A retail chain wants a small folding camera drone, a quadcopter with GPS position hold, under its own label. It is for hobby fliers who carry it in a shoulder bag and film outings on a phone. They fly outdoors in dry, light wind, and they are not mechanics. They unfold the craft by hand, change batteries in the field and replace broken propellers at home. A propeller must not fit a corner where it would turn the wrong way.

The chain reopens its supply contract every year. It therefore wants bearings, motors and connectors in common sizes that more than one source can deliver, and an assembly line without hand fitting.

The maker has a toolroom, electronics assembly, painting, and machining and moulding of plastics and metals. Its regular suppliers cover castings, sheet metal, springs, headed and turned parts, rubber, foam, textiles and packaging.

The battery is charged outside the craft, with the micro-USB B cable that the chain already packs.

| Need | Target or limit |
|---|---|
| Yearly volume | 50,000 |
| Take-off mass | below 250 g, the registration threshold |
| Bag pocket, folded with propellers on | 185 x 160 x 70 mm |
| Hover on one charge | 0.18 h (10.8 min) |
| Full thrust | at least 1.4 times the weight, until the battery is nearly empty |
| Camera tilt, set by hand | level to at least 50° down, also while standing on the ground |
| Careless hand | 15 N up or down on an arm's end, and up on the camera's front |
| Arms | open and close without tools; stay open at full power |
| Blocked rotor | all motors off within 0.3 s |

**Design reasoning**

Two lines of the brief pull against each other: hover time wants large rotors, and the bag pocket wants a small craft. I start there.

**Large rotors in a small pocket**

The ideal power to hover falls in proportion to rotor diameter, so halving the diameter would double it. I choose 135 mm two-blade propellers, which lie flat along the body. My mass estimate is 170 g. Adding up the pieces comes nearer 190 g, so I size the drive for 190 g.

Open, the rotors stand 173 mm apart across and 169.5 mm along, which leaves 38 and 34.5 mm between discs. The obvious fold is a long arm hinged at the body's side. It would be about 75 mm long, and front and rear arms would have to pass each other, on two levels or side by side. Instead I fix four outriggers to the body and hinge a 43.5 mm arm at the end of each. The front arms fold through 142° and the rear ones through 124°. The folded pods end up 6 mm apart, all at one height, so one arm serves all four corners. Folded with propellers on, the craft measures 163 x 140 x 61.5 mm. The blades then lie only just clear of each other, so the owner turns them apart first, opens the rear arms, turns their blades aside and then opens the front arms.

**Torque for slow rotors**

At 190 g I estimate that a rotor needs 4.7 mN m at 6,100 rpm to hover, and 7.5 mN m at 7,700 rpm for full thrust. Thrust goes with speed squared, so full thrust is (7,700/6,100)² = 1.6 times the weight.

A common 8.5 x 20 mm coreless motor gives 1.6 mN m, far too little for direct drive. A brushless motor could drive directly, but each needs a three-phase driver where a brushed one needs a single transistor. I stay with the coreless motor and one spur stage of module 0.3, with 7 and 36 teeth. At 92% efficiency it gives 1.6 x 5.14 x 0.92 = 7.6 mN m against 7.5, a thin margin. Hover takes 1.0 mN m from a motor rated for 1.2 continuously, so full thrust is for short bursts.

One cell would halve the voltage and double the current to 3.4 A a motor. That exceeds the arm plug's 3 A and makes the loss in the wires four times as large. Two cells in series, 7.4 V and 650 mAh, keep it at 1.7 A.

The motor stands beside the rotor shaft, 6.45 mm away. The shaft runs in two 2 x 5 x 2.5 mm flanged bearings. The upper one sits in the pod's top. The lower one sits in a glass-filled nylon carrier that also grips the motor, so one piece sets the gear centres. The carrier presses onto two bosses of the pod, which lines up the bearings. I leave the shaft 0.3 mm of end float, so that a warm pod can't clamp them. Five slots in the pod's top and four in the lens below let cooling air through.

The shafts are cold-headed steel with a driving head: a 3 mm hexagon for clockwise propellers and a 2.7 mm square for the others. Neither propeller goes onto the other's shaft.

**An arm that stays open, with wires through its hinge**

With the rotor directions I use, the reaction tries to fold each arm, with up to 0.008 N m. A stop alone doesn't help, so the arm carries an acetal plunger that drops into notches in the fixed pivot. About 8 N of spring on 40° flanks, 4.1 mm from the axis, holds 8 x tan 40° x 4.1 = 28 N mm, or 0.028 N m before friction. That is over three times the reaction, and easy for a hand.

The 15 N hand load matters far more than lift. It bends the pivot with 15 x 43.5 = 650 N mm, and the outrigger's root, 75 mm away, with 1.1 N m. The arm therefore sits between upper and lower halves of the outrigger, on a 9 mm spigot from each, with a screw through the middle. Webs lead the bending past the thin body sides to the shell screws.

Two motor wires and two lamp wires run along each arm, half round the pivot's screw boss and up through the open side of the upper spigot. Clips in the outrigger hold them on the way to a keyed plug. They are fine-stranded silicone, because they flex at every fold.

**Body, camera and battery**

At this volume, and with four of most arm parts per craft, the housings are injection moulded. The two ABS shells meet at one level, so most features draw straight up or down. The lamp windows are milky polycarbonate, the propellers polypropylene and the gears acetal. The battery case is flame-rated ABS. The top cover snaps on and hides the deck, the GPS module and the plugs.

GPS and compass sit right under the cover. The battery plug is soldered straight to the flight board, 29 mm behind the compass, so no heavy supply leads loop beneath it. The Wi-Fi video module lies in the belly over cooling slots.

The camera barrel turns on 5 mm trunnions. An O-ring at each end, squeezed from 1.0 to 0.85 mm, gives the friction. The camera tilts 60° down. At that angle its lowest edge is 1.0 mm above the ground, which is what sets the height of the four belly feet. A hand lifting the bezel pushes the camera's lug onto its stop with 15 x 11.5 / 9.85 = 17.5 N, about 10 MPa at the lug's root. The trunnions then lift with 33 N against the saddle that holds them down, and bend it to about 25 MPa on average across its width, with more beside its screws.

The battery slides in from the tail and latches with a tongue moulded into its floor. Its own board protects and balances the cells and carries the micro-USB socket.

**Building and repairing it**

The upper shell lies on its back. Nose strip, finished arms and flight board go in, and all arm wires are clipped in plain sight. The GPS module and the plugs go in from the roof side, the plugs through windows in the deck. The lower shell, with camera and video module fitted, closes the body with eight screws. Then come the video plug, button, cover and propellers.

A propeller changes with one screw under a snap cap. Threadlocker that a driver can undo holds the screw, so a spare propeller needs a freshly coated one. A worn motor is changed with its whole arm, which comes away once the cover is off and the shells are apart. That makes it a repair desk's job.

**Against the brief**

- Volume: the processes suit 50,000 a year. Not costed.
- Mass: met, at an estimated 170 to 190 g.
- Pocket: met, 163 x 140 x 61.5 mm.
- Hover: 23 W for 0.18 h is 4.1 Wh of the pack's 4.8 Wh. The 0.7 Wh left has to cover the pack's own loss, cut-off and ageing. Not shown until tested with a worn pack; a shortfall needs a larger cell.
- Thrust: 1.6 times the weight at 7.4 V. By my estimate 1.4 times still holds at about 6.6 V. To be tested, because the torque margin is thin.
- Tilt: met, 60°, also on the ground, but 1.0 mm of clearance wants a flat surface.
- Hand load: open. The peak stress beside the saddle's screws has to be worked out, and the 1.2 mm saddle thickened if ABS can't bear it. The outrigger's root, the arm's pivot and the camera saddle are then to be tested.
- Arms: they open without tools, though in a fixed order. The detent's hold is met by calculation; its wear, plastic on plastic, is to be tested.
- Blocked rotor: the controller limits each motor to 2.5 A and stops all four after 0.2 s. To be tested. Below 2.5 x 1.1 = 2.8 V a blocked motor stays under that limit, so the controller needs another criterion at low throttle. The button also stops the motors, but only pulling the battery isolates them.
- Wrong propeller: met by the two heads.
- Charging: met, micro-USB B on the removed battery. The battery comes out by hand; its latch force is to be tested.
- Common parts: met for bearings and cable plugs. The motor is a common size, but its winding and pinion, and the flanged battery connector, must be agreed with a second source.
- No hand fitting: not shown yet. The seats locate themselves, and the shaft's cone sets the rotor's end float, which is checked on the line. But the bearings' press fits have only 0.04 mm of grip, about the scatter of moulded bores, so their tolerances must be worked out.
- Position hold in light wind: to be flown. The front motors' wires pass about 12 mm beside the GPS module, so the compass error at full current must be measured first.

design.py (build123d, millimetres) builds the pieces and their assembly, and ends with product, the parts list, where each made piece names the folder of its shop programs. Its other words: bodies: what moves as one, the first standing still; joins: how the copies of a body hold; joints: a tree, each at 0 in the pose drawn; after: joints that move first; holds_by: the pair that keeps a setting, or hand, or load; stops: copies that meet at the end of a range; couples: gears, screws, belts and cables; followers: pushed along until they touch; springs: their two ends; cables: drawn only; order: each copy with the way it comes from, and how far; show: about six seconds of the product at work; comes_out: pulls right out; limbs: a latch, tab or flap that bends as part of its piece; yearly: how many are made in a year; spec: the ratings, loads, sizes and flows of such a product; turn: leaves its place by turning; drives: what moves each axis; balances: it walks, flies, swims or balances. Part 1 of 3:

FILE: design.py
"""Folding GPS camera quadcopter with four geared coreless drives, drawn folded."""
import functools
from math import acos, atan2, cos, degrees, hypot, pi, radians, sin, sqrt, tan

from build123d import *


# The nose points to -y, the craft's left to +x. Heights are over the floor.
DRAFT = 0.75
SCREW_D, PILOT_D, CLEAR_D, BOSS_D, WELL_D = 1.7, 1.35, 1.9, 3.8, 3.6  # tapping screws and their bosses

# ---- Body
WALL = 1.2
BELLY, CHIN, SEAM, CREASE, CROWN = 7.5, 27, 28.3, 37.8, 45.9
NOSE = -66
ROOF_ACROSS = 160  # radius of the roof across the body
ROOF_FRONT, ROOF_REAR = (-25, 160), (20, 520)  # where the roof starts to fall, and its radius
PLAN = [  # half outlines from nose to tail: crease, edge of the cover, belly
    ((22.7, NOSE), (20.0, NOSE), (16.5, NOSE)),
    ((25.2, -59.5), (20.3, -59.5), (18.6, -59.5)),
    ((27.3, -51), (20.6, -51), (21.2, -51)),
    ((28.8, -39), (21.0, -39), (23.4, -39)),
    ((29.5, -20), (21.3, -20), (24.2, -20)),
    ((29.6, 5), (21.4, 5), (24.2, 5)),
    ((29.3, 30), (21.2, 30), (23.9, 30)),
    ((28.2, 47), (19.8, 45), (23.4, 45)),
    ((26.3, 57), (18.3, 53), (22.2, 54)),
    ((22.5, 62), (15.5, 56.8), (19.0, 58.5)),
    ((13, 65), (9, 58.5), (11, 60.8)),
    ((0, 66), (0, 59), (0, 61.5)),
]
SIDE_FLARE = 0.4  # the seam stands so far outside the crease
CHEEKS = [(BELLY - 1, 14.8, -54), (BELLY + 1.2, 15.4, -57.4), (BELLY + 4, 16.2, -58.5), (CHIN, 20, -58.8)]  # height, and the corner where a cheek's facet starts
CHEEK_FACET = 28
COVER_T, COVER_PROUD, COVER_LAND, COVER_FRONT = 1.1, 0.3, 0.6, -64.7
DECK = COVER_T + WALL  # underside of the deck, below the roof
VENT_W, VENT_PITCH, VENT_FIRST, VENT_SLANT = 1.5, 4.7, (23.0, -34.4), 44
VENT_LENGTHS, VENT_STEP_IN = (6.4, 6.0, 5.3, 4.4), 0.3
DIMPLE_X, DIMPLE_YS, DIMPLE_SIZE, DIMPLE_FLOOR = 25.2, (1.8, 11.6), (3.2, 7.4), 40.2
STRIP_HALF, STRIP_TOP, STRIP_EAVES, STRIP_T = 21.4, 39.6, 38.4, 1.3
STRIP_LIP, LIP_BACK, STRIP_FLANGE = 1.4, NOSE + 0.75, 21.8  # the strip's top edge lies in a rebate of the brow
BUTTON_Y, BUTTON_SIZE, BUTTON_TOP, BUTTON_TRAVEL = 28, (8.6, 5.4), 45.5, 0.25
BUTTON_LEDGE, LEDGE_DEPTH = 1.3, 0.5
BUTTON_FLANGE, BUTTON_SEAT = 44.2, 41.5  # 0.4 under the cover, so that the cover never holds the switch down
BODY_SCREWS = [(x, y) for y in (-40, 40) for x in (19.8, -19.8)]
SCREW_SEAT = 26.9
FOOT_D, FEET = 5.9, [(x, y) for y in (-35.3, 35.3) for x in (16.8, -16.8)]  # they keep the fully tilted camera 1 off the ground
ROOF_RAIL_X, ROOF_RIB_Y = 10.5, 40.1  # the battery's roof
LOCATORS = [(28.6, -8), (28.6, 8), (26.2, 53)]  # ribs that locate one shell in the other
HOOK_X, HOOK_YS, HOOK_W, HOOK_DROP, BARB = 16, (-51, 5.5, 46.5), 4, 10, 0.4
GPS_Y, GPS_SIZE, GPS_FLOOR = -36, 22, 35.7
VIDEO_Y, VIDEO_Z, VIDEO_SIZE, VIDEO_SCREWS = -28, 13.5, (28, 24), [(11.5, -18.5), (-11.5, -18.5)]

# ---- Outriggers
PIVOT_X, PIVOT_Y = 53.2, 56.8
SPLAY, RIGGER_TAPER, RIGGER_R, RIGGER_LENGTH = 40, 3.5, 9.5, 50
RIGGER_BOTTOM, RIGGER_TOP, RIGGER_BEVEL, RIGGER_CEILING = 20.6, 34.4, 2.4, 32.9
PANEL_R, PANEL_DEPTH, PANEL_ROOT = 3.6, 0.5, [(-25.5, 3.4), (-20.5, -4.8)]
FORK_LOW, FORK_HIGH = 22.4, 30.8
WEB_T, OUTER_WEB, INNER_WEB = 1.3, (-35.4, -22, -8.1), (-47, -30, 8.1)  # from, to, and how far off the outrigger's axis
FOLD_FRONT, FOLD_REAR = 142, 124
SPIGOT_D, SPIGOT_PLAY, SPIGOT_LOW, SPIGOT_HIGH, PIVOT_SEAT = 9, 0.2, 27, 29, 24.4
PIVOT_BOSS = PIVOT_SEAT + WALL  # the upper shell's boss pilots in the lower spigot, below the wires
WIRE_LANE, WIRE_GAP, WIRE_CLIPS = 2.8, 1.0, (-19, -26)  # two pairs of jaws in each outrigger squeeze the wires, a motor wire beside an LED wire
NOTCH_DEPTH, NOTCH_FLANK, PLUNGER_TRAVEL = 0.7, 40, (-0.35, 0.8)
PLUNGER_TIP, PLUNGER_FACE, PLUNGER_SEAT, PLUNGER_HALF, PLUNGER_H, PLUNGER_EAR = 4.05, 4.75, 5.9, 2.7, 3, 1
SPRING_D, SPRING_WIRE, SPRING_COILS, SPRING_FREE, SPRING_SEAT, SPRING_Z = 3.1, 0.5, 7, 7.5, 11.9, 25.2
PLUNGER_END = SPRING_SEAT - PLUNGER_TRAVEL[1]

# ---- Arms and pods
ARM_LENGTH, ARM_WALL = 43.5, 1.1
ARM_LOW, ARM_SEAM, ARM_HIGH, ARM_BEVEL = 22.5, 27, 30.7, 0.8
ARM_DIMPLE = 23.5
KNUCKLE_R, SHOULDER, ARM_ROOT, ARM_NECK = 7.2, 3, 8.9, 6.4  # half widths at the shoulder and at the rotor axis
POD_R, POD_TOP, POD_BOSS, CUP_R, CUP_BOTTOM, LENS_BOTTOM = 11, 43.3, 44.2, 12.3, 16.3, 11.6
POD_SLOTS, POD_SLOT, SHIELD_TOP = 5, (6.4, 9.1), 34.5
MOTOR_AIR, LENS_VENT = 0.3, (7.7, 35, 4.6, 1.6)  # air passes round the motor and leaves under the lens: radius, angle and size of the slots
ARM_SCREW_X, ARM_SCREW_SEAT, POD_SCREW_Y, POD_SCREW_SEAT = 15, 24.1, 8.4, 15.2
POD_PIN, COLLAR_D, COLLAR_H = 3.6, 5.6, 1.6  # the pod's two bosses are the carrier's dowels
FENCE = [(-0.4, 6.3), (-11.3, 2.9), (-11, 3.95), (-0.7, 7.25)]  # keeps the LED wires from the gears
CLAMP_X, CLAMP_Y, CLAMP_RIB, CLAMP_PAD = 21.5, 3.3, 26.8, (6, 6, 3)  # a rib presses the wires 10 to 15% deep into a rubber pad

# ---- Drive: 8520 coreless motor, one spur stage of 5.14 : 1
MODULE, PINION_TEETH, GEAR_TEETH, SHIFT, BACKLASH = 0.3, 7, 36, 0.5, 0.06
PINION_TIP, GEAR_TIP, PINION_ROOT = 2.92, 11.16, 1.6  # contact ratio 1.2, and still over 1 with the centres 0.1 too far apart
PINION_GRIP = 0.003  # the motor maker's press fit: the thin brass hub stays elastic, and holds 30 times the motor's torque
CENTRES = MODULE * (PINION_TEETH + GEAR_TEETH) / 2
RATIO = GEAR_TEETH / PINION_TEETH
MOTOR_D, MOTOR_L, MOTOR_SHAFT, MOTOR_FACE = 8.5, 20, 1, 21.3
PINION_LOW, PINION_HIGH, GEAR_HUB, GEAR_LOW, GEAR_HIGH = 16.2, 19.2, 15.4, 16.5, 18.3
BEARING_D, BEARING_W, FLANGE_D, FLANGE_W, BEARING_LOW = 5, 2.5, 6.2, 0.6, 18.6  # MF52ZZ, 2 x 5 x 2.5
CARRIER_LOW, JAW_PAD, SOCKET_TOP = 20.2, 25.6, 27
GRIP, JAW_GRIP, LEAD_IN = 0.04, 0.15, 0.3  # press fit in plastic, on the diameter; the motor's jaw; chamfer of the seats
SHAFT_D, KNURL_D, KNURL_GRIP, SHAFT_FOOT, SHAFT_TOP = 2, 1.7, 0.08, 15.1, 54.5
SHAFT_PLAY, END_FLOAT = 0.01, 0.3  # the shaft slides in its bearings and floats endwise, so that a warm pod never clamps them
JOURNAL_D, GEAR_STOP = SHAFT_D - SHAFT_PLAY, BEARING_LOW - END_FLOAT
GEAR_WEB = GEAR_STOP - 0.25  # the spokes lie below the hub, clear of the bearing's flange when the rotor lifts
JOURNAL_LOW = GEAR_WEB + LEAD_IN
KEYS = {"A": (6, 3), "B": (4, 2.7)}  # sides and width of the shafts' heads: neither propeller goes on the other's shaft
HEAD_LOW = POD_BOSS + FLANGE_W
PROP_THREAD, PROP_TAP, PROP_DRILL = 1.6, 4.8, 6.2
LED_T, LED_Z, LED_PIN_X, LED_PADS = 0.8, 13.7, 4.7, [(-4.3, 6.7), (-4.3, -6.7)]  # plus and minus, outside the fences
LED_OUTLINE = [(6.5, 3.7), (-1.2, 3.7), (-3.1, 5.6), (-3.1, 7.95), (-5, 7.95), (-6.6, 5.8)]

# ---- Propellers
PROP_R, TIP_ROUNDS = 67.5, (4, 2)
BLADE = [  # radius; leading edge across and high; trailing edge across and high; thickness
    (2, 3.5, 55.9, -3.5, 52.6, 1.5),
    (9, 6.2, 56.3, -5.9, 52.5, 1.3),
    (16, 8.2, 56.5, -7.7, 52.1, 1.2),
    (23, 9.0, 56.5, -8.3, 52.1, 1.1),
    (30, 8.8, 56.4, -7.7, 52.4, 1.1),
    (38, 8.5, 56.3, -6.7, 52.8, 1.0),
    (46, 8.1, 56.1, -5.7, 53.1, 1.0),
    (54, 7.8, 55.7, -4.7, 53.3, 0.9),
    (62, 7.5, 55.3, -3.7, 53.4, 0.9),
    (70, 7.2, 54.9, -2.7, 53.4, 0.9),
]
CAMBER, BLADE_EDGE = 0.06, 0.6
HUB_R, HUB_LOW, HUB_HIGH, HUB_TOP, STEM_R, STEM_LOW = 4.6, 51.4, 57, 57.9, 3.4, 45.6
PROP_SEAT, CAP_BORE, CAP_R, CAP_TOP = 55.7, 5.2, 3.45, 61.5
CAP_RIM = HUB_TOP + 0.6  # the gap takes a fingernail
BEAD, BEAD_Z, CAP_GAP = 0.13, 56.3, 2.8  # the bead is at the tips of the cap's two fingers; its groove strips off the propeller's core

# ---- Camera
CAMERA_Y, CAMERA_Z, BARREL_R, BARREL_HALF, BARREL_SEAM = -54.3, 14.3, 8.3, 13.8, 10
BEZEL_W, BEZEL_H, BEZEL_OUT, LENS_X, LENS_HOLE, BEZEL_RIB = 16, 10.6, 12.5, -2.7, 3, 1.05
TILT, TRUNNION_D, TRUNNION_END, RING_GAP = 60, 5, 16.6, 0.85
LUG_X, LUG_W, LUG_OUT, LUG_T, CAMERA_SCREW_X, CAMERA_SCREW_SEAT = 5.5, 4, 10.6, 2, 11, 2
BAY_HALF, BAY_FRONT, BAY_REAR = BARREL_HALF + RING_GAP, -63.2, -45.2
SADDLE_SCREWS = [(17.4, -47.5), (-17.4, -47.5)]

# ---- Battery and boards
CASE_HALF, CASE_FRONT, CASE_REAR, CASE_LOW, CASE_SEAM, CASE_HIGH, CASE_WALL, CASE_LEAD = 16.4, -1, 72.5, 12.5, 26, 28.1, 1, 0.6
CASE_RIB, CASE_BULKHEAD, CELL_PAD = 1.1, 8.2, (20, 9, 2)  # in a crash the cell bears on a foam pad and a wall right across the case
CELL, CELL_Z = (30, 52, 10), 16.4  # over its tabs; 0.7 is left above it, for it to swell
CELL_FRONT = CASE_BULKHEAD + CASE_RIB + CELL_PAD[2]
CELL_Y, CELL_STOP = CELL_FRONT + CELL[1] / 2, CELL_FRONT + CELL[1] + 0.5
LATCH_HALF, LATCH_T, LATCH_BARB, LATCH_ROOT, LATCH_CATCH, LATCH_END, LATCH_LIFT = 7, 1.7, 1.2, 46, 60.2, 70, 6
LATCH_PLAY = 0.3  # between barb and sill, so that any battery clicks in before its plug bottoms
PAD_RIBS, PAD_DEPTH, GRIP_RIBS = (65, 67.2, 69.4), 2.2, [(67.7, 0.5), (69.7, 0.8), (71.7, 1.5)]
PLUG_W, PLUG_H, PLUG_Z, PLUG_PITCH = 10.2, 5.2, 19, 5  # below the case's middle, so that it can't mate upside down
PLUG_LOW, PLUG_HIGH, PLUG_PLAY = PLUG_Z - PLUG_H / 2, PLUG_Z + PLUG_H / 2, 0.15
CHARGER, USB = (28, 7.6, 0.8), (7.5, 2.6)  # micro-USB B socket over the plug, covered while the battery is in the craft
BOARD, BOARD_Y, BOARD_Z = (34, 56, 1), 8, 30.4
BOARD_TOP = BOARD_Z + BOARD[2]
BOARD_HOLES = [(x, y) for y in (-25, 25) for x in (14, -14)]
ARM_SOCKETS, SOCKET_PITCH = [(x, y) for y in (-12, 7) for x in (13.4, -13.4)], 2.5
GPS_SOCKET, VIDEO_SOCKET, NOSE_SOCKET = (6.8, -23), (-2.1, -23), (-9, -23)
SUPPLY_PADS, ANTENNA_PAD, BAROMETER = [(2.5, -15.4), (-2.5, -15.4)], (-5, 26.3), (2.6, 2.2)
SWITCH_H, FOAM, FOAM_WINDOW = 5, (7, 7, 2), 3.6
NOSE_BOARD, NOSE_BOARD_Y, NOSE_RIB_X, NOSE_PADS = (32, 8, 0.8), -60.3, 14.5, [(-5, 0), (-7.5, 0)]

# Both rear arms fold to the same stop, and the stacked blades lie just clear of each other
# name, side (+1 left), end (+1 rear), fold angle, way of turning (+1 anticlockwise from above), heading of the propeller
CORNERS = [("front left", 1, -1, FOLD_FRONT, -1, 97), ("front right", -1, -1, FOLD_FRONT, 1, 84),
           ("rear left", 1, 1, FOLD_REAR, 1, 93), ("rear right", -1, 1, FOLD_REAR, -1, 87)]


# ======== Shapes that many pieces use

def rod(d, z0, z1, at=(0, 0), d1=None):
    """A cylinder along z, or a cone from d at z0 to d1 at z1."""
    plane = Plane((at[0], at[1], z0), x_dir=(1, 0, 0), z_dir=(0, 0, 1 if z1 > z0 else -1))
    return Solid.make_cylinder(d / 2, abs(z1 - z0), plane) if d1 is None else Solid.make_cone(d / 2, d1 / 2, abs(z1 - z0), plane)


def peg(d, tip, root, at=(0, 0), draft=DRAFT):
    """A boss or core pin, d across at its tip, that grows toward its root."""
    return rod(d, tip, root, at, d + 2 * abs(root - tip) * tan(radians(draft)))


def pilot(mouth, depth, at):
    """The cored hole of a tapping screw, with its lead-in; depth is signed."""
    way = 1 if depth > 0 else -1
    return turned([(0, mouth), (CLEAR_D / 2, mouth), (PILOT_D / 2, mouth + 0.3 * way), (PILOT_D / 2, mouth + depth), (0, mouth + depth)]).translate((at[0], at[1], 0))


def seat(d, mouth, depth, at=(0, 0)):
    """A plain bore with a lead-in at its mouth; depth is signed."""
    way = 1 if depth > 0 else -1
    return turned([(0, mouth), (d / 2 + 0.6 * LEAD_IN, mouth), (d / 2, mouth + LEAD_IN * way), (d / 2, mouth + depth), (0, mouth + depth)]).translate((at[0], at[1], 0))


def turned(profile):
    """A solid of revolution about z from (radius, height) corners."""
    return Solid.revolve(Face(Wire.make_polygon([(r, 0, z) for r, z in profile])), 360, Axis.Z)


def grown(points, by):
    """A polygon's corners, with every side moved outward."""
    turn = 1 if sum(a[0] * b[1] - a[1] * b[0] for a, b in zip(points, points[1:] + points[:1])) > 0 else -1
    out = []
    for a, b, c in zip(points[-1:] + points[:-1], points, points[1:] + points[:1]):
        m, n = Vector(b[1] - a[1], a[0] - b[0]).normalized() * turn, Vector(c[1] - b[1], b[0] - c[0]).normalized() * turn
        p = Vector(b) + (m + n) * (by / (1 + m.dot(n)))
        out.append((p.X, p.Y))
    return out


def rib(points, tip, root, draft=DRAFT):
    """A rib or pocket with this outline at its tip, that grows toward its root."""
    wide = grown(points, abs(root - tip) * tan(radians(draft)))
    return Solid.make_loft([Wire.make_polygon([(x, y, z) for x, y in p]) for p, z in ((points, tip), (wide, root))], ruled=True)


def rect(x0, x1, y0, y1):
    return [(x0, y0), (x1, y0), (x1, y1), (x0, y1)]


def slab(x0, x1, y0, y1, z0, z1):
    return Solid.make_box(abs(x1 - x0), abs(y1 - y0), abs(z1 - z0), Plane((min(x0, x1), min(y0, y1), min(z0, z1))))


def oval(size, levels, at=(0, 0)):
    """A slot-shaped solid through levels of (height, growth a side)."""
    wires = []
    for z, by in levels:
        c, r = (size[0] - size[1]) / 2, size[1] / 2 + by
        wires.append(Wire([Edge.make_line((-c, -r, z), (c, -r, z)), Edge.make_three_point_arc((c, -r, z), (c + r, 0, z), (c, r, z)),
                           Edge.make_line((c, r, z), (-c, r, z)), Edge.make_three_point_arc((-c, r, z), (-c - r, 0, z), (-c, -r, z))]))
    return Solid.make_loft(wires, ruled=True).translate((at[0], at[1], 0))


def across(profile, x0, x1):
    """A (y, z) outline drawn out along x."""
    return Solid.extrude(Face(Wire.make_polygon([(x0, y, z) for y, z in profile])), (x1 - x0, 0, 0))


def along(profile, y0, y1):
    """An (x, z) outline drawn out along y."""
    return Solid.extrude(Face(Wire.make_polygon([(x, y0, z) for x, z in profile])), (0, y1 - y0, 0))


def both(*shapes):
    """The shapes and their mirror images on the other side of the craft."""
    return [*shapes, *(s.mirror(Plane.YZ) for s in shapes)]


def polar(r, angle):
    return r * cos(radians(angle)), r * sin(radians(angle))


# ======== The skin

def roof_z(x, y):
    front, rear = min(y - ROOF_FRONT[0], 0), max(y - ROOF_REAR[0], 0)
    return CROWN - x**2 / (2 * ROOF_ACROSS) - front**2 / (2 * ROOF_FRONT[1]) - rear**2 / (2 * ROOF_REAR[1])


@functools.cache
def under_roof(drop):
    """All that lies more than drop below the roof."""
    sections = []
    for y in range(-72, 73, 9):
        a, b, c = [(x, y, roof_z(x, y) - drop) for x in (-36, 0, 36)]
        sections.append(Wire([Edge.make_three_point_arc(a, b, c), *Wire.make_polygon([c, (36, y, SEAM - 5), (-36, y, SEAM - 5), a], close=False).edges()]))
    return Solid.make_loft(sections)


def outline(half, z, inset=0.0, front=NOSE):
    """A level outline: a straight nose, and a curve down each side to the tail."""
    crease, steps, points = [row[0] for row in PLAN], [0], []
    for a, b in zip(crease, crease[1:]):
        steps.append(steps[-1] + hypot(b[0] - a[0], b[1] - a[1]))
    for k, (x, y) in enumerate(half):
        a, b = crease[max(k - 1, 0)], crease[k + 1] if k + 1 < len(crease) else (-crease[k - 1][0], crease[k - 1][1])
        way = Vector(b[0] - a[0], b[1] - a[1]).normalized()
        points.append(Vector(x - inset * way.Y, y + inset * way.X, z))
    start, end = (points[1] - points[0]) / steps[1], Vector(-points[-2].X / (steps[-1] - steps[-2]), 0)
    points[0] += start * ((front - points[0].Y) / start.Y)
    left = Edge.make_spline(points, [start, end], parameters=steps, scale=False)
    return Wire([Edge.make_line((-points[0].X, front, z), points[0]), left, left.mirror(Plane.YZ)])


@functools.cache
def upper_hull(inset=0.0):
    """Steep sides from the seam to the crease, then the sloping band that runs up to the cover."""
    crease, ridge = [row[0] for row in PLAN], []
    for (cx, cy), (ex, ey), _ in PLAN:
        reach = (CROWN - CREASE) / (roof_z(ex, ey) - COVER_PROUD - CREASE)
        ridge.append((cx + (ex - cx) * reach, cy + (ey - cy) * reach))
    return Solid.make_loft([outline(crease, SEAM - inset, inset - SIDE_FLARE, NOSE - 0.2 + inset), outline(crease, CREASE - inset / 2, inset, NOSE + inset),
                            outline(ridge, CROWN - inset / 2, inset - COVER_LAND, NOSE + 0.2 + inset)], ruled=True)


@functools.cache
def lower_hull(inset=0.0):
    """The tub from the belly to the seam, cut back under the nose to the camera's cheeks."""
    crease, belly = [row[0] for row in PLAN], [row[2] for row in PLAN]
    tub = Solid.make_loft([outline(belly, BELLY + inset, inset + 0.8), outline(belly, BELLY + 1 + 0.6 * inset, inset),
                           outline(crease, SEAM + inset, 0.7 * inset - SIDE_FLARE, NOSE - 0.2)], ruled=True)
    levels = []
    for z, x, y in CHEEKS:
        z, y, rise = z + inset * (2 if z == CHIN else 0.5), y + inset, (36 - x) * tan(radians(CHEEK_FACET))
        levels.append(Wire.make_polygon([(-36, -72, z), (36, -72, z), (36, y + rise, z), (x, y, z), (-x, y, z), (-36, y + rise, z)]))
    return tub - Solid.make_loft(levels, ruled=True)


def cover_prism(margin):
    return Solid.extrude(Face(outline([row[1] for row in PLAN], CREASE - 1, -margin, COVER_FRONT - margin)), (0, 0, 12))


def rigger_place(side, end):
    """On the pivot, x pointing out along the outrigger."""
    return Location((side * PIVOT_X, end * PIVOT_Y, 0), (0, 0, degrees(atan2(end * sin(radians(SPLAY)), side * cos(radians(SPLAY))))))


def arm_place(side, end, fold):
    """On the pivot, x pointing along the folded arm."""
    return rigger_place(side, end) * Rot(0, 0, -side * end * fold)


def on_riggers(make):
    """make(fold), drawn for an arm that folds toward +y, on each of the four outriggers."""
    return [rigger_place(side, end) * (make(fold) if side * end < 0 else make(fold).mirror(Plane.XZ)) for _, side, end, fold, *_ in CORNERS]


def tongue(levels):
    """An outrigger, tapering to a round tip about the origin, through levels of (height, tip radius)."""
    t, wires = radians(RIGGER_TAPER), []
    for z, r in levels:
        x, y, root = r * sin(t), r * cos(t), r / cos(t) + RIGGER_LENGTH * tan(t)
        sides = Wire.make_polygon([(x, y, z), (-RIGGER_LENGTH, root, z), (-RIGGER_LENGTH, -root, z), (x, -y, z)], close=False)
        wires.append(Wire([Edge.make_three_point_arc((x, -y, z), (r, 0, z), (x, y, z)), *sides.edges()]))
    return Solid.make_loft(wires, ruled=True)


def upper_rigger(inset=0.0):
    top = RIGGER_TOP - inset / WALL * (RIGGER_TOP - RIGGER_CEILING)
    return tongue([(SEAM - inset, RIGGER_R - inset), (RIGGER_TOP - RIGGER_BEVEL - inset / 2, RIGGER_R - 0.1 - inset), (top, RIGGER_R - RIGGER_BEVEL - inset / 3)])


def lower_rigger(inset=0.0):
    return tongue([(RIGGER_BOTTOM + inset, RIGGER_R - 0.6 - inset), (RIGGER_BOTTOM + 0.4 + inset, RIGGER_R - 0.2 - inset), (SEAM + inset, RIGGER_R - inset)])


def root_webs(webs, tip, root, hull, rigger):
    """Webs that lead each outrigger's bending past the thin side wall, to the shell screw's column and the belly or deck."""
    pieces = []
    for x0, x1, y in webs:
        web = rib(rect(x0, x1, y - WEB_T / 2, y + WEB_T / 2), tip, root, 0.6)
        pieces += [placed & hull for placed in on_riggers(lambda fold: web)] + on_riggers(lambda fold: (web & rigger).solid())
    _, end, y = OUTER_WEB
    tie = rib(rect(end - 3.2, end, y - 2.1, y), tip, root, 0.6)  # joins the outer web to the outrigger's side wall
    return pieces + on_riggers(lambda fold: (tie & rigger).solid())


def fork_outline(fold):
    """The gap that the arm swings in: one wall ends at the open arm's shoulder, the other at the folded arm's side."""
    t, lean = radians(RIGGER_TAPER), degrees(atan2(ARM_ROOT - ARM_NECK, ARM_LENGTH - SHOULDER))
    corner, flank = Vector(SHOULDER, ARM_ROOT + 0.02).rotate(Axis.Z, fold), Vector(polar(1, fold - lean))
    outward = Vector(sin(t), cos(t))
    stop = corner + flank * ((RIGGER_R - corner.dot(outward)) / flank.dot(outward))
    a, b = stop + outward * 3, stop - outward * 4
    return [(a.X, a.Y), (b.X, b.Y), (0, 0), (SHOULDER - 0.02, -4), (SHOULDER - 0.02, -13), (13, -13), (13, 15)]


def upper_fork(fold):
    return rib(fork_outline(fold), FORK_HIGH, SEAM - 1, 0)


def lower_fork(fold):
    return rib(grown(fork_outline(fold), -0.04), FORK_LOW, SEAM + 1, 0.6)


def panel(fold):
    """The sunk panel in an outrigger's top."""
    (ax, ay), (bx, by) = PANEL_ROOT
    with BuildPart() as sunk:
        with BuildSketch(Plane.XY.offset(RIGGER_TOP + 0.1)) as shape:
            with BuildLine():
                Polyline((-1, PANEL_R), (ax + 2, ay + 1.8), (ax, ay), (bx - 1.6, by + 1), (bx, by), (-1, -PANEL_R))
                ThreePointArc((-1, -PANEL_R), (PANEL_R - 1.2, 0), (-1, PANEL_R))
            make_face()
        extrude(amount=PANEL_DEPTH + 0.1, dir=(0, 0, -1), taper=20)
    return sunk.part.solid()


def strip_window(margin, y0, y1, drop=0.0):
    """The opening in the nose, less a margin, drawn out along y; drop lowers its top."""
    x, low = STRIP_HALF - margin, SEAM - 1 if margin == 0 else SEAM
    eaves, top = STRIP_EAVES - margin - drop, STRIP_TOP - margin - drop
    sides = Wire.make_polygon([(x - 1.6, y0, eaves), (x - 0.2, y0, eaves - 1.1), (x, y0, low), (-x, y0, low), (0.2 - x, y0, eaves - 1.1), (1.6 - x, y0, eaves)], close=False)
    return Solid.extrude(Face(Wire([*sides.edges(), Edge.make_three_point_arc((1.6 - x, y0, eaves), (0, y0, top), (x - 1.6, y0, eaves))])), (0, y1 - y0, 0))


def nose_opening():
    return [strip_window(0, NOSE - 1, NOSE + 1.8, STRIP_LIP), strip_window(0, NOSE - 1, LIP_BACK)]


def deck_pockets(wall=0.0):
    """The GPS tray, the button's well and the dimples in the band; with a wall, what backs them."""
    half = GPS_SIZE / 2 + 0.3 + wall
    tray = rib(rect(-half, half, GPS_Y - half, GPS_Y + half), GPS_FLOOR - wall, CROWN + 1)
    well = oval(BUTTON_SIZE, [(BUTTON_SEAT - wall, 1.5 + wall), (CROWN + 1, 1.6 + wall)], (0, BUTTON_Y))
    w, l = DIMPLE_SIZE[0] / 2 + wall, DIMPLE_SIZE[1] / 2 + wall
    dimples = [rib(rect(DIMPLE_X - w, DIMPLE_X + w, y - l, y + l), DIMPLE_FLOOR - 1 - wall, CROWN + 1, 1) for y in DIMPLE_YS]
    return [tray, well, *both(*dimples)]


def gps_gate():
    """The notch in the tray's rear wall for the GPS lead."""
    return rib(rect(GPS_SOCKET[0] - 3.8, GPS_SOCKET[0] + 3.8, GPS_Y + 9, GPS_Y + 15), GPS_FLOOR + 0.5, CROWN + 1)


def hook_catch(y):
    return roof_z(HOOK_X, y) - HOOK_DROP


def hook_shoulder(y):
    """The hook's root reaches below the cover's rim, so that a level slide can form the barb."""
    return min(roof_z(21.4, y + dy) for dy in (-3, 3)) - COVER_T - 0.1


def hook_reliefs():
    return both(*(rib(rect(HOOK_X - 1, HOOK_X + 0.7, y - HOOK_W / 2 - 0.3, y + HOOK_W / 2 + 0.3), hook_shoulder(y) - 0.2, CROWN) for y in HOOK_YS))


# ======== Body pieces

def wire_clips(fold):
    """Jaws with a lead-in, between which the arm's wires are pressed before the shells close."""
    jaw = [(0, RIGGER_CEILING + 0.3), (0, FORK_HIGH), (0.4, FORK_HIGH - 0.6), (1.05, FORK_HIGH - 0.6), (1.1, RIGGER_CEILING + 0.3)]
    return Compound([across([(s * (WIRE_GAP / 2 + y) - WIRE_LANE, z) for y, z in jaw], x - 0.6, x + 0.6) for x in WIRE_CLIPS for s in (1, -1)])


@functools.cache
def make_upper_shell():
    inside = upper_hull(WALL) & under_roof(DECK)
    clip = upper_hull(WALL / 2) & under_roof(DECK - WALL / 2)
    board_screws = [(x, y + BOARD_Y) for x, y in BOARD_HOLES]
    with BuildPart() as shell:
        add(upper_hull() & under_roof(COVER_PROUD))
        add(on_riggers(lambda fold: upper_rigger()))
        add(cover_prism(0.1) - under_roof(COVER_T), mode=Mode.SUBTRACT)
        add(inside, mode=Mode.SUBTRACT)
        add(on_riggers(lambda fold: upper_rigger(WALL)), mode=Mode.SUBTRACT)
        add([*on_riggers(upper_fork), *on_riggers(panel), *nose_opening()], mode=Mode.SUBTRACT)
        # pivots: a screw boss inside a spigot with a gap for the wires, and a rib that keeps the knuckle from tipping
        spigot = turned([(0, SPIGOT_HIGH), (SPIGOT_D / 2 - 0.4, SPIGOT_HIGH), (SPIGOT_D / 2, SPIGOT_HIGH + 0.6), (SPIGOT_D / 2 + 0.04, RIGGER_CEILING + 0.3), (0, RIGGER_CEILING + 0.3)])
        spigot -= peg(SPIGOT_D - 2.1, RIGGER_CEILING + 0.4, SPIGOT_HIGH - 1) + rib(rect(-6, -1.2, -5, -1.4), RIGGER_CEILING + 0.4, SPIGOT_HIGH - 1)
        spigot += rib(rect(-KNUCKLE_R - 1, 0.3 - SPIGOT_D / 2, -0.6, 0.6), FORK_HIGH, RIGGER_CEILING + 0.3)
        add(on_riggers(lambda fold: spigot))
        boss = turned([(0, PIVOT_BOSS), (BOSS_D / 2 - 0.25, PIVOT_BOSS), (BOSS_D / 2, PIVOT_BOSS + 0.4), (BOSS_D / 2 + 0.09, RIGGER_CEILING + 0.3), (0, RIGGER_CEILING + 0.3)])
        add(on_riggers(lambda fold: boss))
        add([jaw for clips in on_riggers(wire_clips) for jaw in clips.solids()])
        # under the deck: bosses, backs of the pockets, catches for the cover, the battery's roof, the nose board's slots
        hanging = [peg(BOSS_D, SEAM, CROWN, at) for at in BODY_SCREWS] + [peg(BOSS_D, BOARD_TOP, CROWN, at) for at in board_screws] + deck_pockets(WALL)
        hanging += both(*(rib(rect(HOOK_X + 0.1, HOOK_X + 1.6, y - 3.3, y + 3.3), hook_catch(y), CROWN, 0.5) for y in HOOK_YS))
        rails = both(rib(rect(ROOF_RAIL_X - WALL / 2, ROOF_RAIL_X + WALL / 2, ROOF_RIB_Y, CASE_REAR), SEAM, CROWN, 0.6))
        hanging += [rib(rect(-19, 19, ROOF_RIB_Y - WALL / 2, ROOF_RIB_Y + WALL / 2), SEAM, CROWN, 0.6), *rails]
        hanging += both(rib(rect(NOSE_RIB_X - WALL / 2, NOSE_RIB_X + WALL / 2, NOSE + STRIP_T + 0.2, -57.5), SEAM + 0.2, CROWN) - rib(rect(12, 17, NOSE_BOARD_Y - 0.9, NOSE_BOARD_Y + 0.1), SEAM + NOSE_BOARD[1], SEAM - 1, 0.6))
        for feature in hanging:
            add(feature & clip)
        for web in root_webs([OUTER_WEB], SEAM, CROWN, clip, upper_rigger(WALL / 2)):
            add(web)
        add([*deck_pockets(), gps_gate(), *hook_reliefs(), rod(2.9, CREASE, CROWN, (0, BUTTON_Y))], mode=Mode.SUBTRACT)
        # windows in the deck, to reach the plugs and for the cover's hooks
        with BuildSketch(Plane.XY.offset(CREASE)):
            Polygon((-11.5, -21.5), (11.5, -21.5), (11.5, -12.5), (HOOK_X - 0.05, -12.5), (HOOK_X - 0.05, 22), (0.05 - HOOK_X, 22), (0.05 - HOOK_X, -12.5), (-11.5, -12.5), align=None)
            with Locations((0, HOOK_YS[2] + 0.5)):
                Rectangle(2 * ROOF_RAIL_X - 3, 9)
            with Locations(*((side * (HOOK_X - 1.25), y) for side in (1, -1) for y in HOOK_YS[::2])):
                Rectangle(2.4, HOOK_W + 1)
        extrude(amount=10, mode=Mode.SUBTRACT)
        # slanted vents by the nose
        with BuildSketch(Plane.XY.offset(CREASE - 1)):
            for k, length in enumerate(VENT_LENGTHS):
                dx, dy = polar(length / 2 - 0.5, -VENT_SLANT)
                for side in (1, -1):
                    with Locations((side * (VENT_FIRST[0] - k * VENT_STEP_IN + dx), VENT_FIRST[1] - k * VENT_PITCH + dy)):
                        RectangleRounded(length, VENT_W, 0.4, rotation=-side * VENT_SLANT)
        extrude(amount=10, mode=Mode.SUBTRACT)
        add([pilot(SEAM, 6, at) for at in BODY_SCREWS] + [pilot(BOARD_TOP, 5, at) for at in board_screws], mode=Mode.SUBTRACT)
        add(on_riggers(lambda fold: pilot(PIVOT_BOSS, 6.5, (0, 0))), mode=Mode.SUBTRACT)
    return shell.part


def plug_backing(y0, y1, root, top=PLUG_HIGH):
    """Two ribs behind a connector's flange, which take the push of mating."""
    return both(rib(rect(PLUG_W / 2 + 0.2, PLUG_W / 2 + 1.6, y0, y1), top, root, 0.6))


def camera_bay(wall=0.0):
    """The bay is cored from below; with a wall, the block that surrounds it."""
    lean = (CHIN - CAMERA_Z) * tan(radians(DRAFT))
    half = BAY_HALF - lean + wall
    return rib(rect(-half, half, BAY_FRONT + lean - wall, BAY_REAR - lean + wall), CHIN if wall else SEAM + 0.5, BELLY - 1)


def trunnion_slot(play=0.0):
    """The outline of a cheek's slot from the trunnion's axis up, open at the top."""
    r, top = TRUNNION_D / 2 + 0.08 - play, TRUNNION_D / 2 + 0.3 - play
    return [(CAMERA_Y - r, CAMERA_Z), (CAMERA_Y + r, CAMERA_Z), (CAMERA_Y + top, SEAM + 1), (CAMERA_Y - top, SEAM + 1)]


def trunnion_seat(x0, x1):
    return Solid.make_cylinder(TRUNNION_D / 2 + 0.08, x1 - x0, Plane((x0, CAMERA_Y, CAMERA_Z), x_dir=(0, 0, 1), z_dir=(1, 0, 0)))


def lower_notches():
    """Cut from above: the trunnions' slots, the gap for the camera's lug and cable, the battery's door."""
    slot = across(trunnion_slot(), BAY_HALF - 1.5, TRUNNION_END + 0.2) + trunnion_seat(BAY_HALF - 1.5, TRUNNION_END + 0.2)
    return [*both(slot), rib(rect(-8, 8.5, BAY_REAR - 1, BAY_REAR + 3), CAMERA_Z - LUG_T / 2, SEAM + 1),
            rib(rect(-CASE_HALF - 0.1, CASE_HALF + 0.1, 56, CASE_REAR), CASE_LOW - 0.1, SEAM + 1)]


def screw_wells(wall=0.0):
    """The wells under the body's and the pivots' screws; with a wall, their tubes."""
    wells = [peg(WELL_D + 2 * wall, SEAM if wall else SCREW_SEAT, BELLY + 0.5 if wall else -1, at, 0.6) for at in BODY_SCREWS]
    return wells + on_riggers(lambda fold: peg(5.2 + 2 * wall, PIVOT_SEAT + wall, RIGGER_BOTTOM + (0.5 if wall else -1)))


def feet(inset=0.0):
    """The four feet; with an inset, their hollows."""
    r, top = FOOT_D / 2 - inset, BELLY + 0.6 + 2 * inset
    foot = turned([(0, inset), (r - 0.4, inset), (r, inset + 0.4), (r + (top - inset) * tan(radians(2)), top), (0, top)])
    return [foot.translate((x, y, 0)) for x, y in FEET]


def notch_outline(deeper=0.0):
    r, rise = SPIGOT_D / 2 - NOTCH_DEPTH - deeper, 3 * tan(radians(NOTCH_FLANK))
    return [(r, 0), (r + rise, -3), (r + rise, 3)]


def detent_spigot(fold):
    """The lower pivot, with a notch for the open arm and one for the folded arm, each with a lead-in for the plunger."""
    post = turned([(0, RIGGER_BOTTOM + 0.5), (SPIGOT_D / 2 + 0.04, RIGGER_BOTTOM + 0.5), (SPIGOT_D / 2 - 0.02, SPIGOT_LOW - 0.3), (SPIGOT_D / 2 - 0.3, SPIGOT_LOW), (0, SPIGOT_LOW)]).rotate(Axis.Z, -90)
    levels = ((ARM_LOW + ARM_WALL - 0.2, 0), (SPIGOT_LOW - 0.7, 0.04), (SPIGOT_LOW + 0.1, 0.55))
    notch = Solid.make_loft([Wire.make_polygon([(x, y, z) for x, y in notch_outline(deeper)]) for z, deeper in levels], ruled=True)
    return post - [seat(BOSS_D + 0.15, SPIGOT_LOW, PIVOT_BOSS - SPIGOT_LOW), *(notch.rotate(Axis.Z, angle) for angle in (0, fold))]


def tray_ribs(fold):
    """The ring and the spokes that the arm's knuckle lies on."""
    ring = rod(SPIGOT_D + 3, RIGGER_BOTTOM + 0.5, FORK_LOW)
    return ring + [slab(5, RIGGER_R - 0.8, -0.5, 0.5, RIGGER_BOTTOM + 0.5, FORK_LOW).rotate(Axis.Z, angle) for angle in (0, 90)]


@functools.cache
def make_lower_shell():
    clip = lower_hull(WALL / 2)
    with BuildPart() as shell:
        add(lower_hull())
        add(on_riggers(lambda fold: lower_rigger()))
        add(feet())
        add(lower_hull(WALL), mode=Mode.SUBTRACT)
        add(feet(WALL), mode=Mode.SUBTRACT)
        add(on_riggers(lambda fold: lower_rigger(WALL)), mode=Mode.SUBTRACT)
        add(on_riggers(lower_fork), mode=Mode.SUBTRACT)
        add(on_riggers(tray_ribs))
        add(on_riggers(detent_spigot))
        # inside: screw tubes, camera bay, bosses, battery rails, guides and bulkhead
        standing = [*screw_wells(1.15)[:4], camera_bay(WALL + 0.2)]
        standing += [peg(BOSS_D, CHIN, BELLY, at, 0.6) for at in SADDLE_SCREWS] + [peg(BOSS_D, VIDEO_Z, BELLY, at) for at in VIDEO_SCREWS]
        standing += [rib(rect(-9, 9, VIDEO_Y - 10.6, VIDEO_Y - 9.4), VIDEO_Z, BELLY), rib(rect(-16, 16, CASE_FRONT - 1.2, CASE_FRONT - 0.2), PLUG_Z + 4, BELLY, 0.6)]
        standing += both(rib(rect(9.4, 10.6, CASE_FRONT - 0.7, 64), CASE_LOW, BELLY), *(rib(rect(CASE_HALF + 0.4, 32, y - WALL / 2, y + WALL / 2), SEAM - 0.5, BELLY, 0.6) for _, y in LOCATORS))
        standing += [rib(rect(-LATCH_HALF - 1, LATCH_HALF + 1, LATCH_CATCH + LATCH_PLAY, CASE_REAR), CASE_LOW - 0.1, BELLY, 0.6)]  # square sill for the latch
        standing += plug_backing(CASE_FRONT - 9, CASE_FRONT - 2.5, BELLY) + plug_backing(CASE_FRONT - 4, CASE_FRONT - 0.7, BELLY, PLUG_LOW - PLUG_PLAY)
        for feature in standing:
            add(feature & clip)
        for web in root_webs([OUTER_WEB, INNER_WEB], SEAM, BELLY, clip, lower_rigger(WALL / 2)):
            add(web)
        # ribs that stand above the seam and locate the upper shell
        add(both(*(rib(rect(x - 2.4, x, y - 0.58, y + 0.58), SEAM + 1.6, SEAM - 1, 1) for x, y in LOCATORS)))
        add([camera_bay(), *lower_notches(), *screw_wells()], mode=Mode.SUBTRACT)
        # the battery's plug hangs on the flight board, and drops into this flared notch as the shells close
        flare = [(PLUG_W / 2 + PLUG_PLAY, PLUG_LOW - PLUG_PLAY), (PLUG_W / 2 + PLUG_PLAY + 0.06, PLUG_HIGH), (PLUG_W / 2 + 1.2, PLUG_Z + 4.5)]
        add(along([*flare, *((-x, z) for x, z in flare[::-1])], CASE_FRONT - 1.5, CASE_FRONT + 1), mode=Mode.SUBTRACT)
        add([pilot(CHIN, -5, at) for at in SADDLE_SCREWS] + [pilot(VIDEO_Z, -4.8, at) for at in VIDEO_SCREWS], mode=Mode.SUBTRACT)
        with BuildSketch(Plane.XY.offset(PIVOT_SEAT)):
            with Locations(*BODY_SCREWS, *((side * PIVOT_X, end * PIVOT_Y) for _, side, end, *_ in CORNERS)):
                Circle(CLEAR_D / 2)
        extrude(amount=SEAM - PIVOT_SEAT, mode=Mode.SUBTRACT)
        # cooling slots under the video module
        with BuildSketch(Plane.XY.offset(BELLY - 1)):
            with Locations((0, VIDEO_Y)), GridLocations(3.5, 1, 5, 1):
                SlotOverall(13, 1.5, rotation=90)
        extrude(amount=WALL + 1.5, mode=Mode.SUBTRACT)
    return shell.part


def hook(y):
    """A hook of the cover; its barb lies under a catch of the deck, on a ramp that lets it be prised off."""
    x, tip, z = HOOK_X - 0.1, HOOK_X + BARB + 0.1, hook_catch(y) - 0.02
    section = [(x - 1.05, roof_z(x, y) - 0.6), (tip, roof_z(x, y) - 0.6), (tip, hook_shoulder(y)), (x, hook_shoulder(y) - 0.05),
               (x, z), (tip, z - 0.35), (tip, z - 0.7), (x - 0.2, z - 1.9), (x - 0.9, z - 1.9)]
    return along(section, y - HOOK_W / 2, y + HOOK_W / 2) & rib(rect(10, 20, y - HOOK_W / 2 + 0.12, y + HOOK_W / 2 - 0.12), z - 2, CROWN, 0.6)


@functools.cache
def make_top_cover():
    with BuildPart() as cover:
        add(cover_prism(0) & under_roof(0))
        add(under_roof(COVER_T), mode=Mode.SUBTRACT)
        add(both(*(hook(y) for y in HOOK_YS)))
        add(oval(BUTTON_SIZE, [(CROWN - 2, 0.12), (CROWN, 0.12)], (0, BUTTON_Y)), mode=Mode.SUBTRACT)
        add(oval(BUTTON_SIZE, [(CROWN - LEDGE_DEPTH, BUTTON_LEDGE), (CROWN + 0.1, BUTTON_LEDGE + 0.25)], (0, BUTTON_Y)), mode=Mode.SUBTRACT)  # sunk ring round the button
    return cover.part


def make_power_button():
    with BuildPart() as button:
        add(oval(BUTTON_SIZE, [(BUTTON_FLANGE, 0), (BUTTON_TOP - 0.25, -0.02), (BUTTON_TOP, -0.4)]))
        add(oval(BUTTON_SIZE, [(BUTTON_FLANGE - WALL, 1.2), (BUTTON_FLANGE, 1.2)]))  # flange
        add(peg(2.5, BOARD_TOP + SWITCH_H, BUTTON_FLANGE - WALL, draft=0.6))
    return button.part


def make_nose_strip():
    back = NOSE + STRIP_T
    with BuildPart() as strip:
        add([strip_window(0.1, NOSE - 0.35, back, STRIP_LIP), strip_window(0.1, NOSE - 0.35, LIP_BACK - 0.03)])
        add(both(slab(STRIP_FLANGE - 2, STRIP_FLANGE, back, back + 1.05, SEAM, STRIP_EAVES - STRIP_LIP - 1.3)))  # flanges behind the window
    return strip.part


# ======== Arm and pod. The arm's origin is its pivot, with x toward the rotor; the pod's pieces stand about the rotor axis

ROTOR, MOTOR = (ARM_LENGTH, 0), (ARM_LENGTH - CENTRES, 0)
POD_SCREWS = [(ARM_LENGTH, POD_SCREW_Y), (ARM_LENGTH, -POD_SCREW_Y)]


def beam(inset, z0, z1, bevel=0.0):
    """Knuckle and beam, widest at z0; the beam's long edges at z1 may be bevelled."""
    lean = abs(z1 - z0) * tan(radians(1))
    levels = [(z0, 0, 0), *([(z1 + bevel, lean, 0)] if bevel else []), (z1, lean, bevel)]
    plans = [(grown([(SHOULDER, b - ARM_ROOT), (ARM_LENGTH, b - ARM_NECK), (ARM_LENGTH, ARM_NECK - b), (SHOULDER, ARM_ROOT - b)], -inset - by), z) for z, by, b in levels]
    return [Solid.make_loft([Wire.make_polygon([(x, y, z) for x, y in plan]) for plan, z in plans], ruled=True), peg(2 * (KNUCKLE_R - inset), z0, z1, draft=-1)]


def arm_room():
    ceiling = POD_TOP - ARM_WALL
    return [*beam(ARM_WALL, ARM_SEAM - 2, ARM_HIGH - ARM_WALL), peg(2 * (POD_R - 1), ARM_SEAM - 2, ceiling, ROTOR, -DRAFT), peg(MOTOR_D + 2 * MOTOR_AIR, ceiling, ARM_SEAM - 2, MOTOR, 0.6)]


def motor_windows():
    """Two slots in the pod's arm side that show the motor can."""
    return [rib(rect(ARM_LENGTH - 13.5, ARM_LENGTH - 8.7, *sorted((1.4 * s, 3.8 * s))), SHIELD_TOP, POD_TOP + 1) for s in (1, -1)]


@functools.cache
def make_arm():
    ceiling, lean = POD_TOP - ARM_WALL, tan(radians(DRAFT))
    with BuildPart() as arm:
        add(beam(0, ARM_SEAM, ARM_HIGH))
        top = POD_R - (POD_TOP - ARM_SEAM) * lean
        add(turned([(0, ARM_SEAM), (POD_R, ARM_SEAM), (top, POD_TOP - 0.4), (top - 0.5, POD_TOP), (3.6, POD_TOP), (3.4, POD_BOSS), (0, POD_BOSS)]).translate(ROTOR))
        add(peg(MOTOR_D + 2 * MOTOR_AIR + 2, SHIELD_TOP, ARM_SEAM, MOTOR))
        add(peg(MOTOR_D + 2 * MOTOR_AIR + 1.9, POD_TOP - 0.4, SHIELD_TOP - 1, MOTOR, 0.6) & slab(0, ARM_LENGTH - 9, -2.2, 2.2, 0, POD_TOP))  # strap over the motor
        # skirt that pilots in the cup
        add(rod(2 * POD_R, ARM_SEAM, ARM_SEAM - 1.2, ROTOR, 2 * POD_R - 0.1) & slab(ARM_LENGTH - 4, ARM_LENGTH + 12, -12, 12, 0, POD_TOP))
        add(arm_room(), mode=Mode.SUBTRACT)
        add(motor_windows(), mode=Mode.SUBTRACT)
        # screw bosses, the stop over the motor, and ribs that keep the detent and the wires down
        pin = POD_PIN / 2
        dowel = turned([(0, MOTOR_FACE), (pin - 0.2, MOTOR_FACE), (pin, MOTOR_FACE + LEAD_IN), (pin, MOTOR_FACE + COLLAR_H), (pin + 0.2, ceiling + 0.3), (0, ceiling + 0.3)])
        add([dowel.translate(at) for at in POD_SCREWS])
        add(peg(BOSS_D, ARM_SCREW_SEAT + 1, ARM_HIGH - 0.5, (ARM_SCREW_X, 0)))
        add(peg(3, MOTOR_FACE + MOTOR_L + 0.3, ceiling + 0.3, MOTOR))
        add(rib(rect(PLUNGER_FACE + 0.2, SPRING_SEAT - 0.3, -0.6, 0.6), SPRING_Z + SPRING_D / 2 + 0.15, ARM_HIGH - 0.5))
        add(rib(rect(CLAMP_X - 0.55, CLAMP_X + 0.55, -6.2, 6.2), CLAMP_RIB, ARM_HIGH - 0.5))
        add([pilot(MOTOR_FACE, 5, at) for at in POD_SCREWS] + [pilot(ARM_SCREW_SEAT + 1, 4.6, (ARM_SCREW_X, 0))], mode=Mode.SUBTRACT)
        add([seat(SPIGOT_D + SPIGOT_PLAY, ARM_HIGH, -ARM_WALL), seat(BEARING_D - GRIP, POD_BOSS, ceiling - POD_BOSS, ROTOR)], mode=Mode.SUBTRACT)
        add(rod(1.1, ARM_HIGH, ARM_HIGH - 0.3, (ARM_DIMPLE, 0), 0.8), mode=Mode.SUBTRACT)
        with BuildSketch(Plane.XY.offset(ceiling)):
            with Locations(ROTOR):
                with PolarLocations(sum(POD_SLOT) / 2, POD_SLOTS, -120, 300):
                    Trapezoid(4.4, POD_SLOT[1] - POD_SLOT[0], 76, rotation=90)
        extrude(amount=3, mode=Mode.SUBTRACT)
    return arm.part

def arm_cover_room():
    floor = CUP_BOTTOM + ARM_WALL
    return [*beam(ARM_WALL, ARM_SEAM + 1, ARM_LOW + ARM_WALL), peg(2 * (CUP_R - ARM_WALL), ARM_SEAM + 1, floor, ROTOR, -DRAFT), peg(MOTOR_D + 2.3, CARRIER_LOW - 0.2, ARM_SEAM + 1, MOTOR)]


@functools.cache
def make_arm_cover():
    floor = ARM_LOW + ARM_WALL
    with BuildPart() as cover:
        add(beam(0, ARM_SEAM, ARM_LOW, ARM_BEVEL))
        add(peg(2 * CUP_R, ARM_SEAM, CUP_BOTTOM, ROTOR, -1))
        add(peg(MOTOR_D + 4.2, CARRIER_LOW - 1.2, ARM_LOW + 0.5, MOTOR))  # bulge under the arm for the motor's socket
        add(arm_cover_room(), mode=Mode.SUBTRACT)
        with BuildSketch(Plane.XY.offset(CUP_BOTTOM)):
            with Locations(ROTOR):
                Circle(9.8)
        extrude(amount=ARM_WALL, mode=Mode.SUBTRACT)
        # lugs under the carrier, fences for the LED wires, the well of the arm's screw, the plunger's guides and its spring's seat
        add([oval((7, 4.2), [(CUP_BOTTOM, 0.05), (CARRIER_LOW, 0)], (POD_SCREW_Y + 1.4, 0)).rotate(Axis.Z, a).translate(ROTOR) & rod(2 * CUP_R - 1.2, 0, ARM_SEAM, ROTOR) for a in (90, -90)])
        add([rib([(ARM_LENGTH + x, s * y) for x, y in FENCE], CARRIER_LOW - 0.6, CUP_BOTTOM, 0.6) for s in (1, -1)])
        add(peg(WELL_D + 2.2, ARM_SCREW_SEAT + 1.8, ARM_LOW + 0.5, (ARM_SCREW_X, 0)))
        guide, ear = PLUNGER_HALF + 0.15, PLUNGER_END - PLUNGER_EAR
        add([rib(rect(4.9, ear + PLUNGER_TRAVEL[0], *sorted((s * guide, s * (guide + ARM_WALL)))), ARM_SEAM, floor - 0.3, 0.6) for s in (1, -1)])
        add(rib(rect(SPRING_SEAT, SPRING_SEAT + 1.05, -PLUNGER_HALF - PLUNGER_EAR, PLUNGER_HALF + PLUNGER_EAR), ARM_SEAM - 0.2, floor - 0.3, 0.6))
        add([peg(WELL_D, ARM_SCREW_SEAT, ARM_LOW - 1, (ARM_SCREW_X, 0)), peg(BOSS_D + 0.1, ARM_SCREW_SEAT + 1, ARM_SEAM, (ARM_SCREW_X, 0))], mode=Mode.SUBTRACT)
        add(seat(SPIGOT_D + SPIGOT_PLAY, ARM_LOW, ARM_WALL), mode=Mode.SUBTRACT)
        with BuildSketch(Plane.XY.offset(CUP_BOTTOM)):
            with Locations(*POD_SCREWS, (ARM_SCREW_X, 0)):
                Circle(CLEAR_D / 2)
        extrude(amount=ARM_SEAM - CUP_BOTTOM, mode=Mode.SUBTRACT)
    return cover.part


def lens_dome(inset=0.0):
    r, z = 11 - inset, LENS_BOTTOM + inset
    top = CUP_BOTTOM + (1 if inset else 0)
    shoulder = (r - 0.2, 0, CUP_BOTTOM - 2 + inset / 4)
    edges = [Edge.make_line((0, 0, z), (7.4, 0, z)), Edge.make_tangent_arc((7.4, 0, z), (1, 0, 0), shoulder),
             *Wire.make_polygon([shoulder, (r, 0, top), (0, 0, top), (0, 0, z)], close=False).edges()]
    return Solid.revolve(Face(Wire(edges)), 360, Axis.Z)


def lens_scallops(wall=0.0):
    """Room for the two screw heads; with a wall, what surrounds it."""
    return [oval((WELL_D + 6, WELL_D), [(LENS_BOTTOM - 1, wall + 0.08), (POD_SCREW_SEAT + 1.1 * wall, wall)], (POD_SCREW_Y + 3, 0)).rotate(Axis.Z, angle) for angle in (90, -90)]


@functools.cache
def make_pod_lens():
    with BuildPart() as lens:
        add(lens_dome())
        add(lens_dome(1), mode=Mode.SUBTRACT)
        add([wall & lens_dome() for wall in lens_scallops(1)])
        add(lens_scallops(), mode=Mode.SUBTRACT)
        with Locations((LED_PIN_X, 0), (-LED_PIN_X, 0)):  # posts for the LED board
            add(turned([(0, LENS_BOTTOM + 0.5), (1.35, LENS_BOTTOM + 0.5), (1.3, LED_Z), (0.75, LED_Z), (0.72, LED_Z + 1), (0.55, LED_Z + 1.2), (0, LED_Z + 1.2)]))
        with BuildSketch(Plane.XY.offset(POD_SCREW_SEAT)):
            with Locations((0, POD_SCREW_Y), (0, -POD_SCREW_Y)):
                Circle(CLEAR_D / 2)
        extrude(amount=2, mode=Mode.SUBTRACT)
        r, angle, *size = LENS_VENT  # outlets for the motor's cooling air
        with BuildSketch(Plane.XY.offset(LENS_BOTTOM)):
            for at in (angle, -angle, 180 + angle, 180 - angle):
                with Locations(polar(r, at)):
                    SlotOverall(*size, rotation=at + 90)
        extrude(amount=2, mode=Mode.SUBTRACT)
    return lens.part


def jaw_window():
    """Open under the jaw's pad, so that the mould needs no slide."""
    jaw = -CENTRES - MOTOR_D / 2
    return rib(rect(jaw - 0.03, jaw + 1.2, -0.7, 0.7), JAW_PAD, CARRIER_LOW - 1, 0.6)


@functools.cache
def make_drive_carrier():
    """Holds the motor and the lower bearing at the gears' centre distance."""
    motor, mouth, socket, rim = (-CENTRES, 0), BEARING_LOW + FLANGE_W, MOTOR_D / 2, CUP_R - ARM_WALL - 0.25
    with BuildPart() as carrier:
        with BuildSketch(Plane.XY.offset(CARRIER_LOW)):
            Circle(rim)
            with Locations((-12, 0)):  # cut away beside the motor, for the LED wires
                Rectangle(17, 24, mode=Mode.SUBTRACT)
            with Locations(motor):
                Circle(MOTOR_D / 2 + 0.95)
            with Locations((7, 0)):
                SlotOverall(8, 3.6, rotation=90, mode=Mode.SUBTRACT)
            with Locations((0, POD_SCREW_Y), (0, -POD_SCREW_Y)):
                Circle(CLEAR_D / 2, mode=Mode.SUBTRACT)
        extrude(amount=MOTOR_FACE - CARRIER_LOW)
        add(peg(BEARING_D + 2.2, mouth, CARRIER_LOW))
        for y in (POD_SCREW_Y, -POD_SCREW_Y):  # collars that press onto the pod's bosses, so that the two bearings stand in line
            top = MOTOR_FACE + COLLAR_H
            add((peg(COLLAR_D, top, MOTOR_FACE, (0, y)) & rod(2 * rim, MOTOR_FACE, top)) - seat(POD_PIN - GRIP, top, -COLLAR_H, (0, y)))
        add(peg(MOTOR_D + 1.9, MOTOR_FACE, SOCKET_TOP, motor, -0.6))
        add(turned([(0, MOTOR_FACE), (socket, MOTOR_FACE), (socket + 0.03, SOCKET_TOP - 0.4), (socket + 0.2, SOCKET_TOP), (0, SOCKET_TOP)]).translate(motor), mode=Mode.SUBTRACT)
        # two slits free a spring jaw, whose pad presses the motor against the socket's far side
        jaw = -CENTRES - socket
        add([*(rib(rect(jaw - 1.5, jaw + 1.5, y - 0.5, y + 0.5), MOTOR_FACE, SOCKET_TOP) for y in (2.3, -2.3)), jaw_window()], mode=Mode.SUBTRACT)
        add(along([(jaw - 0.4, JAW_PAD), (jaw + JAW_GRIP, JAW_PAD), (jaw + JAW_GRIP, JAW_PAD + 0.5), (jaw - 0.2, SOCKET_TOP), (jaw - 0.4, SOCKET_TOP)], -0.6, 0.6))
        add([seat(BEARING_D - GRIP, mouth, MOTOR_FACE - mouth), rod(3.6, mouth, MOTOR_FACE, motor)], mode=Mode.SUBTRACT)
    return carrier.part


def teeth(count, shift, z, tip, root, backlash=0.0):
    """An involute outline of 20 degrees with a tooth on +x, between these radii."""
    pitch, angle = MODULE * count / 2, radians(20)
    base = pitch * cos(angle)
    half = (MODULE * (pi / 2 + 2 * shift * tan(angle)) - backlash) / (2 * pitch) + tan(angle) - angle
    radii = [root, (root + tip) / 2, tip]
    spans = [degrees(half - (tan(a) - a)) for a in (acos(min(base / r, 1)) for r in radii)]
    edges = []
    for k in range(count):
        at = 360 * k / count
        up = [(*polar(r, at - s), z) for r, s in zip(radii, spans)]
        down = [(*polar(r, at + s), z) for r, s in zip(radii, spans)][::-1]
        edges += [Edge.make_three_point_arc(*up), Edge.make_line(up[-1], down[0]), Edge.make_three_point_arc(*down),
                  Edge.make_line(down[-1], (*polar(root, at + 360 / count - spans[0]), z))]
    return Face(Wire(edges))


@functools.cache
def make_gear():
    rim = 3.9
    with BuildPart() as gear:
        extrude(teeth(GEAR_TEETH, -SHIFT, GEAR_LOW, GEAR_TIP / 2, CENTRES - PINION_TIP / 2 - 0.4 * MODULE, BACKLASH), GEAR_HIGH - GEAR_LOW, (0, 0, 1))
        with BuildSketch(Plane.XY.offset(GEAR_LOW)):  # windows between four spokes
            Circle(rim)
            Circle(2, mode=Mode.SUBTRACT)
            Rectangle(9, 0.9, mode=Mode.SUBTRACT)
            Rectangle(0.9, 9, mode=Mode.SUBTRACT)
        extrude(amount=GEAR_HIGH - GEAR_LOW, mode=Mode.SUBTRACT)
        add(rod(2 * rim, GEAR_WEB, GEAR_HIGH), mode=Mode.SUBTRACT)
        bore = (KNURL_D - KNURL_GRIP) / 2
        add([rod(3.6, GEAR_WEB, GEAR_STOP, d1=2.9), peg(3.7, GEAR_HUB, GEAR_LOW)])
        # the bore's lead-in stops on the shaft's cone
        add(turned([(0, GEAR_HUB), (bore, GEAR_HUB), (bore, GEAR_WEB - 0.08), (JOURNAL_D / 2 - 0.025, GEAR_STOP), (0, GEAR_STOP)]), mode=Mode.SUBTRACT)
    return gear.part


def rotor_shaft(sides, width):
    """A knurled foot for the gear, a ground journal, and a tapped head that drives the propeller."""
    tip = KNURL_D / 2
    with BuildPart() as shaft:
        add(turned([(0, SHAFT_FOOT), (tip - 0.2, SHAFT_FOOT), (tip, SHAFT_FOOT + LEAD_IN), (tip, GEAR_WEB), (JOURNAL_D / 2, JOURNAL_LOW), (JOURNAL_D / 2, HEAD_LOW), (0, HEAD_LOW)]))
        with BuildSketch(Plane.XY.offset(HEAD_LOW)):
            RegularPolygon(width / 2, sides, major_radius=False, rotation=180 / sides + 90)
        extrude(amount=SHAFT_TOP - HEAD_LOW)
        drill = (PROP_THREAD - 0.35) / 2
        add(turned([(0, SHAFT_TOP), (PROP_THREAD / 2, SHAFT_TOP), (PROP_THREAD / 2, SHAFT_TOP - PROP_TAP), (drill, SHAFT_TOP - PROP_TAP),
                    (drill, SHAFT_TOP - PROP_DRILL), (0, SHAFT_TOP - PROP_DRILL - 0.6 * drill)]), mode=Mode.SUBTRACT)
    return shaft.part


def make_rotor_shaft():
    """With the hexagon of an A propeller."""
    return rotor_shaft(*KEYS["A"])


def make_rotor_shaft_b():
    """With the square of a B propeller."""
    return rotor_shaft(*KEYS["B"])
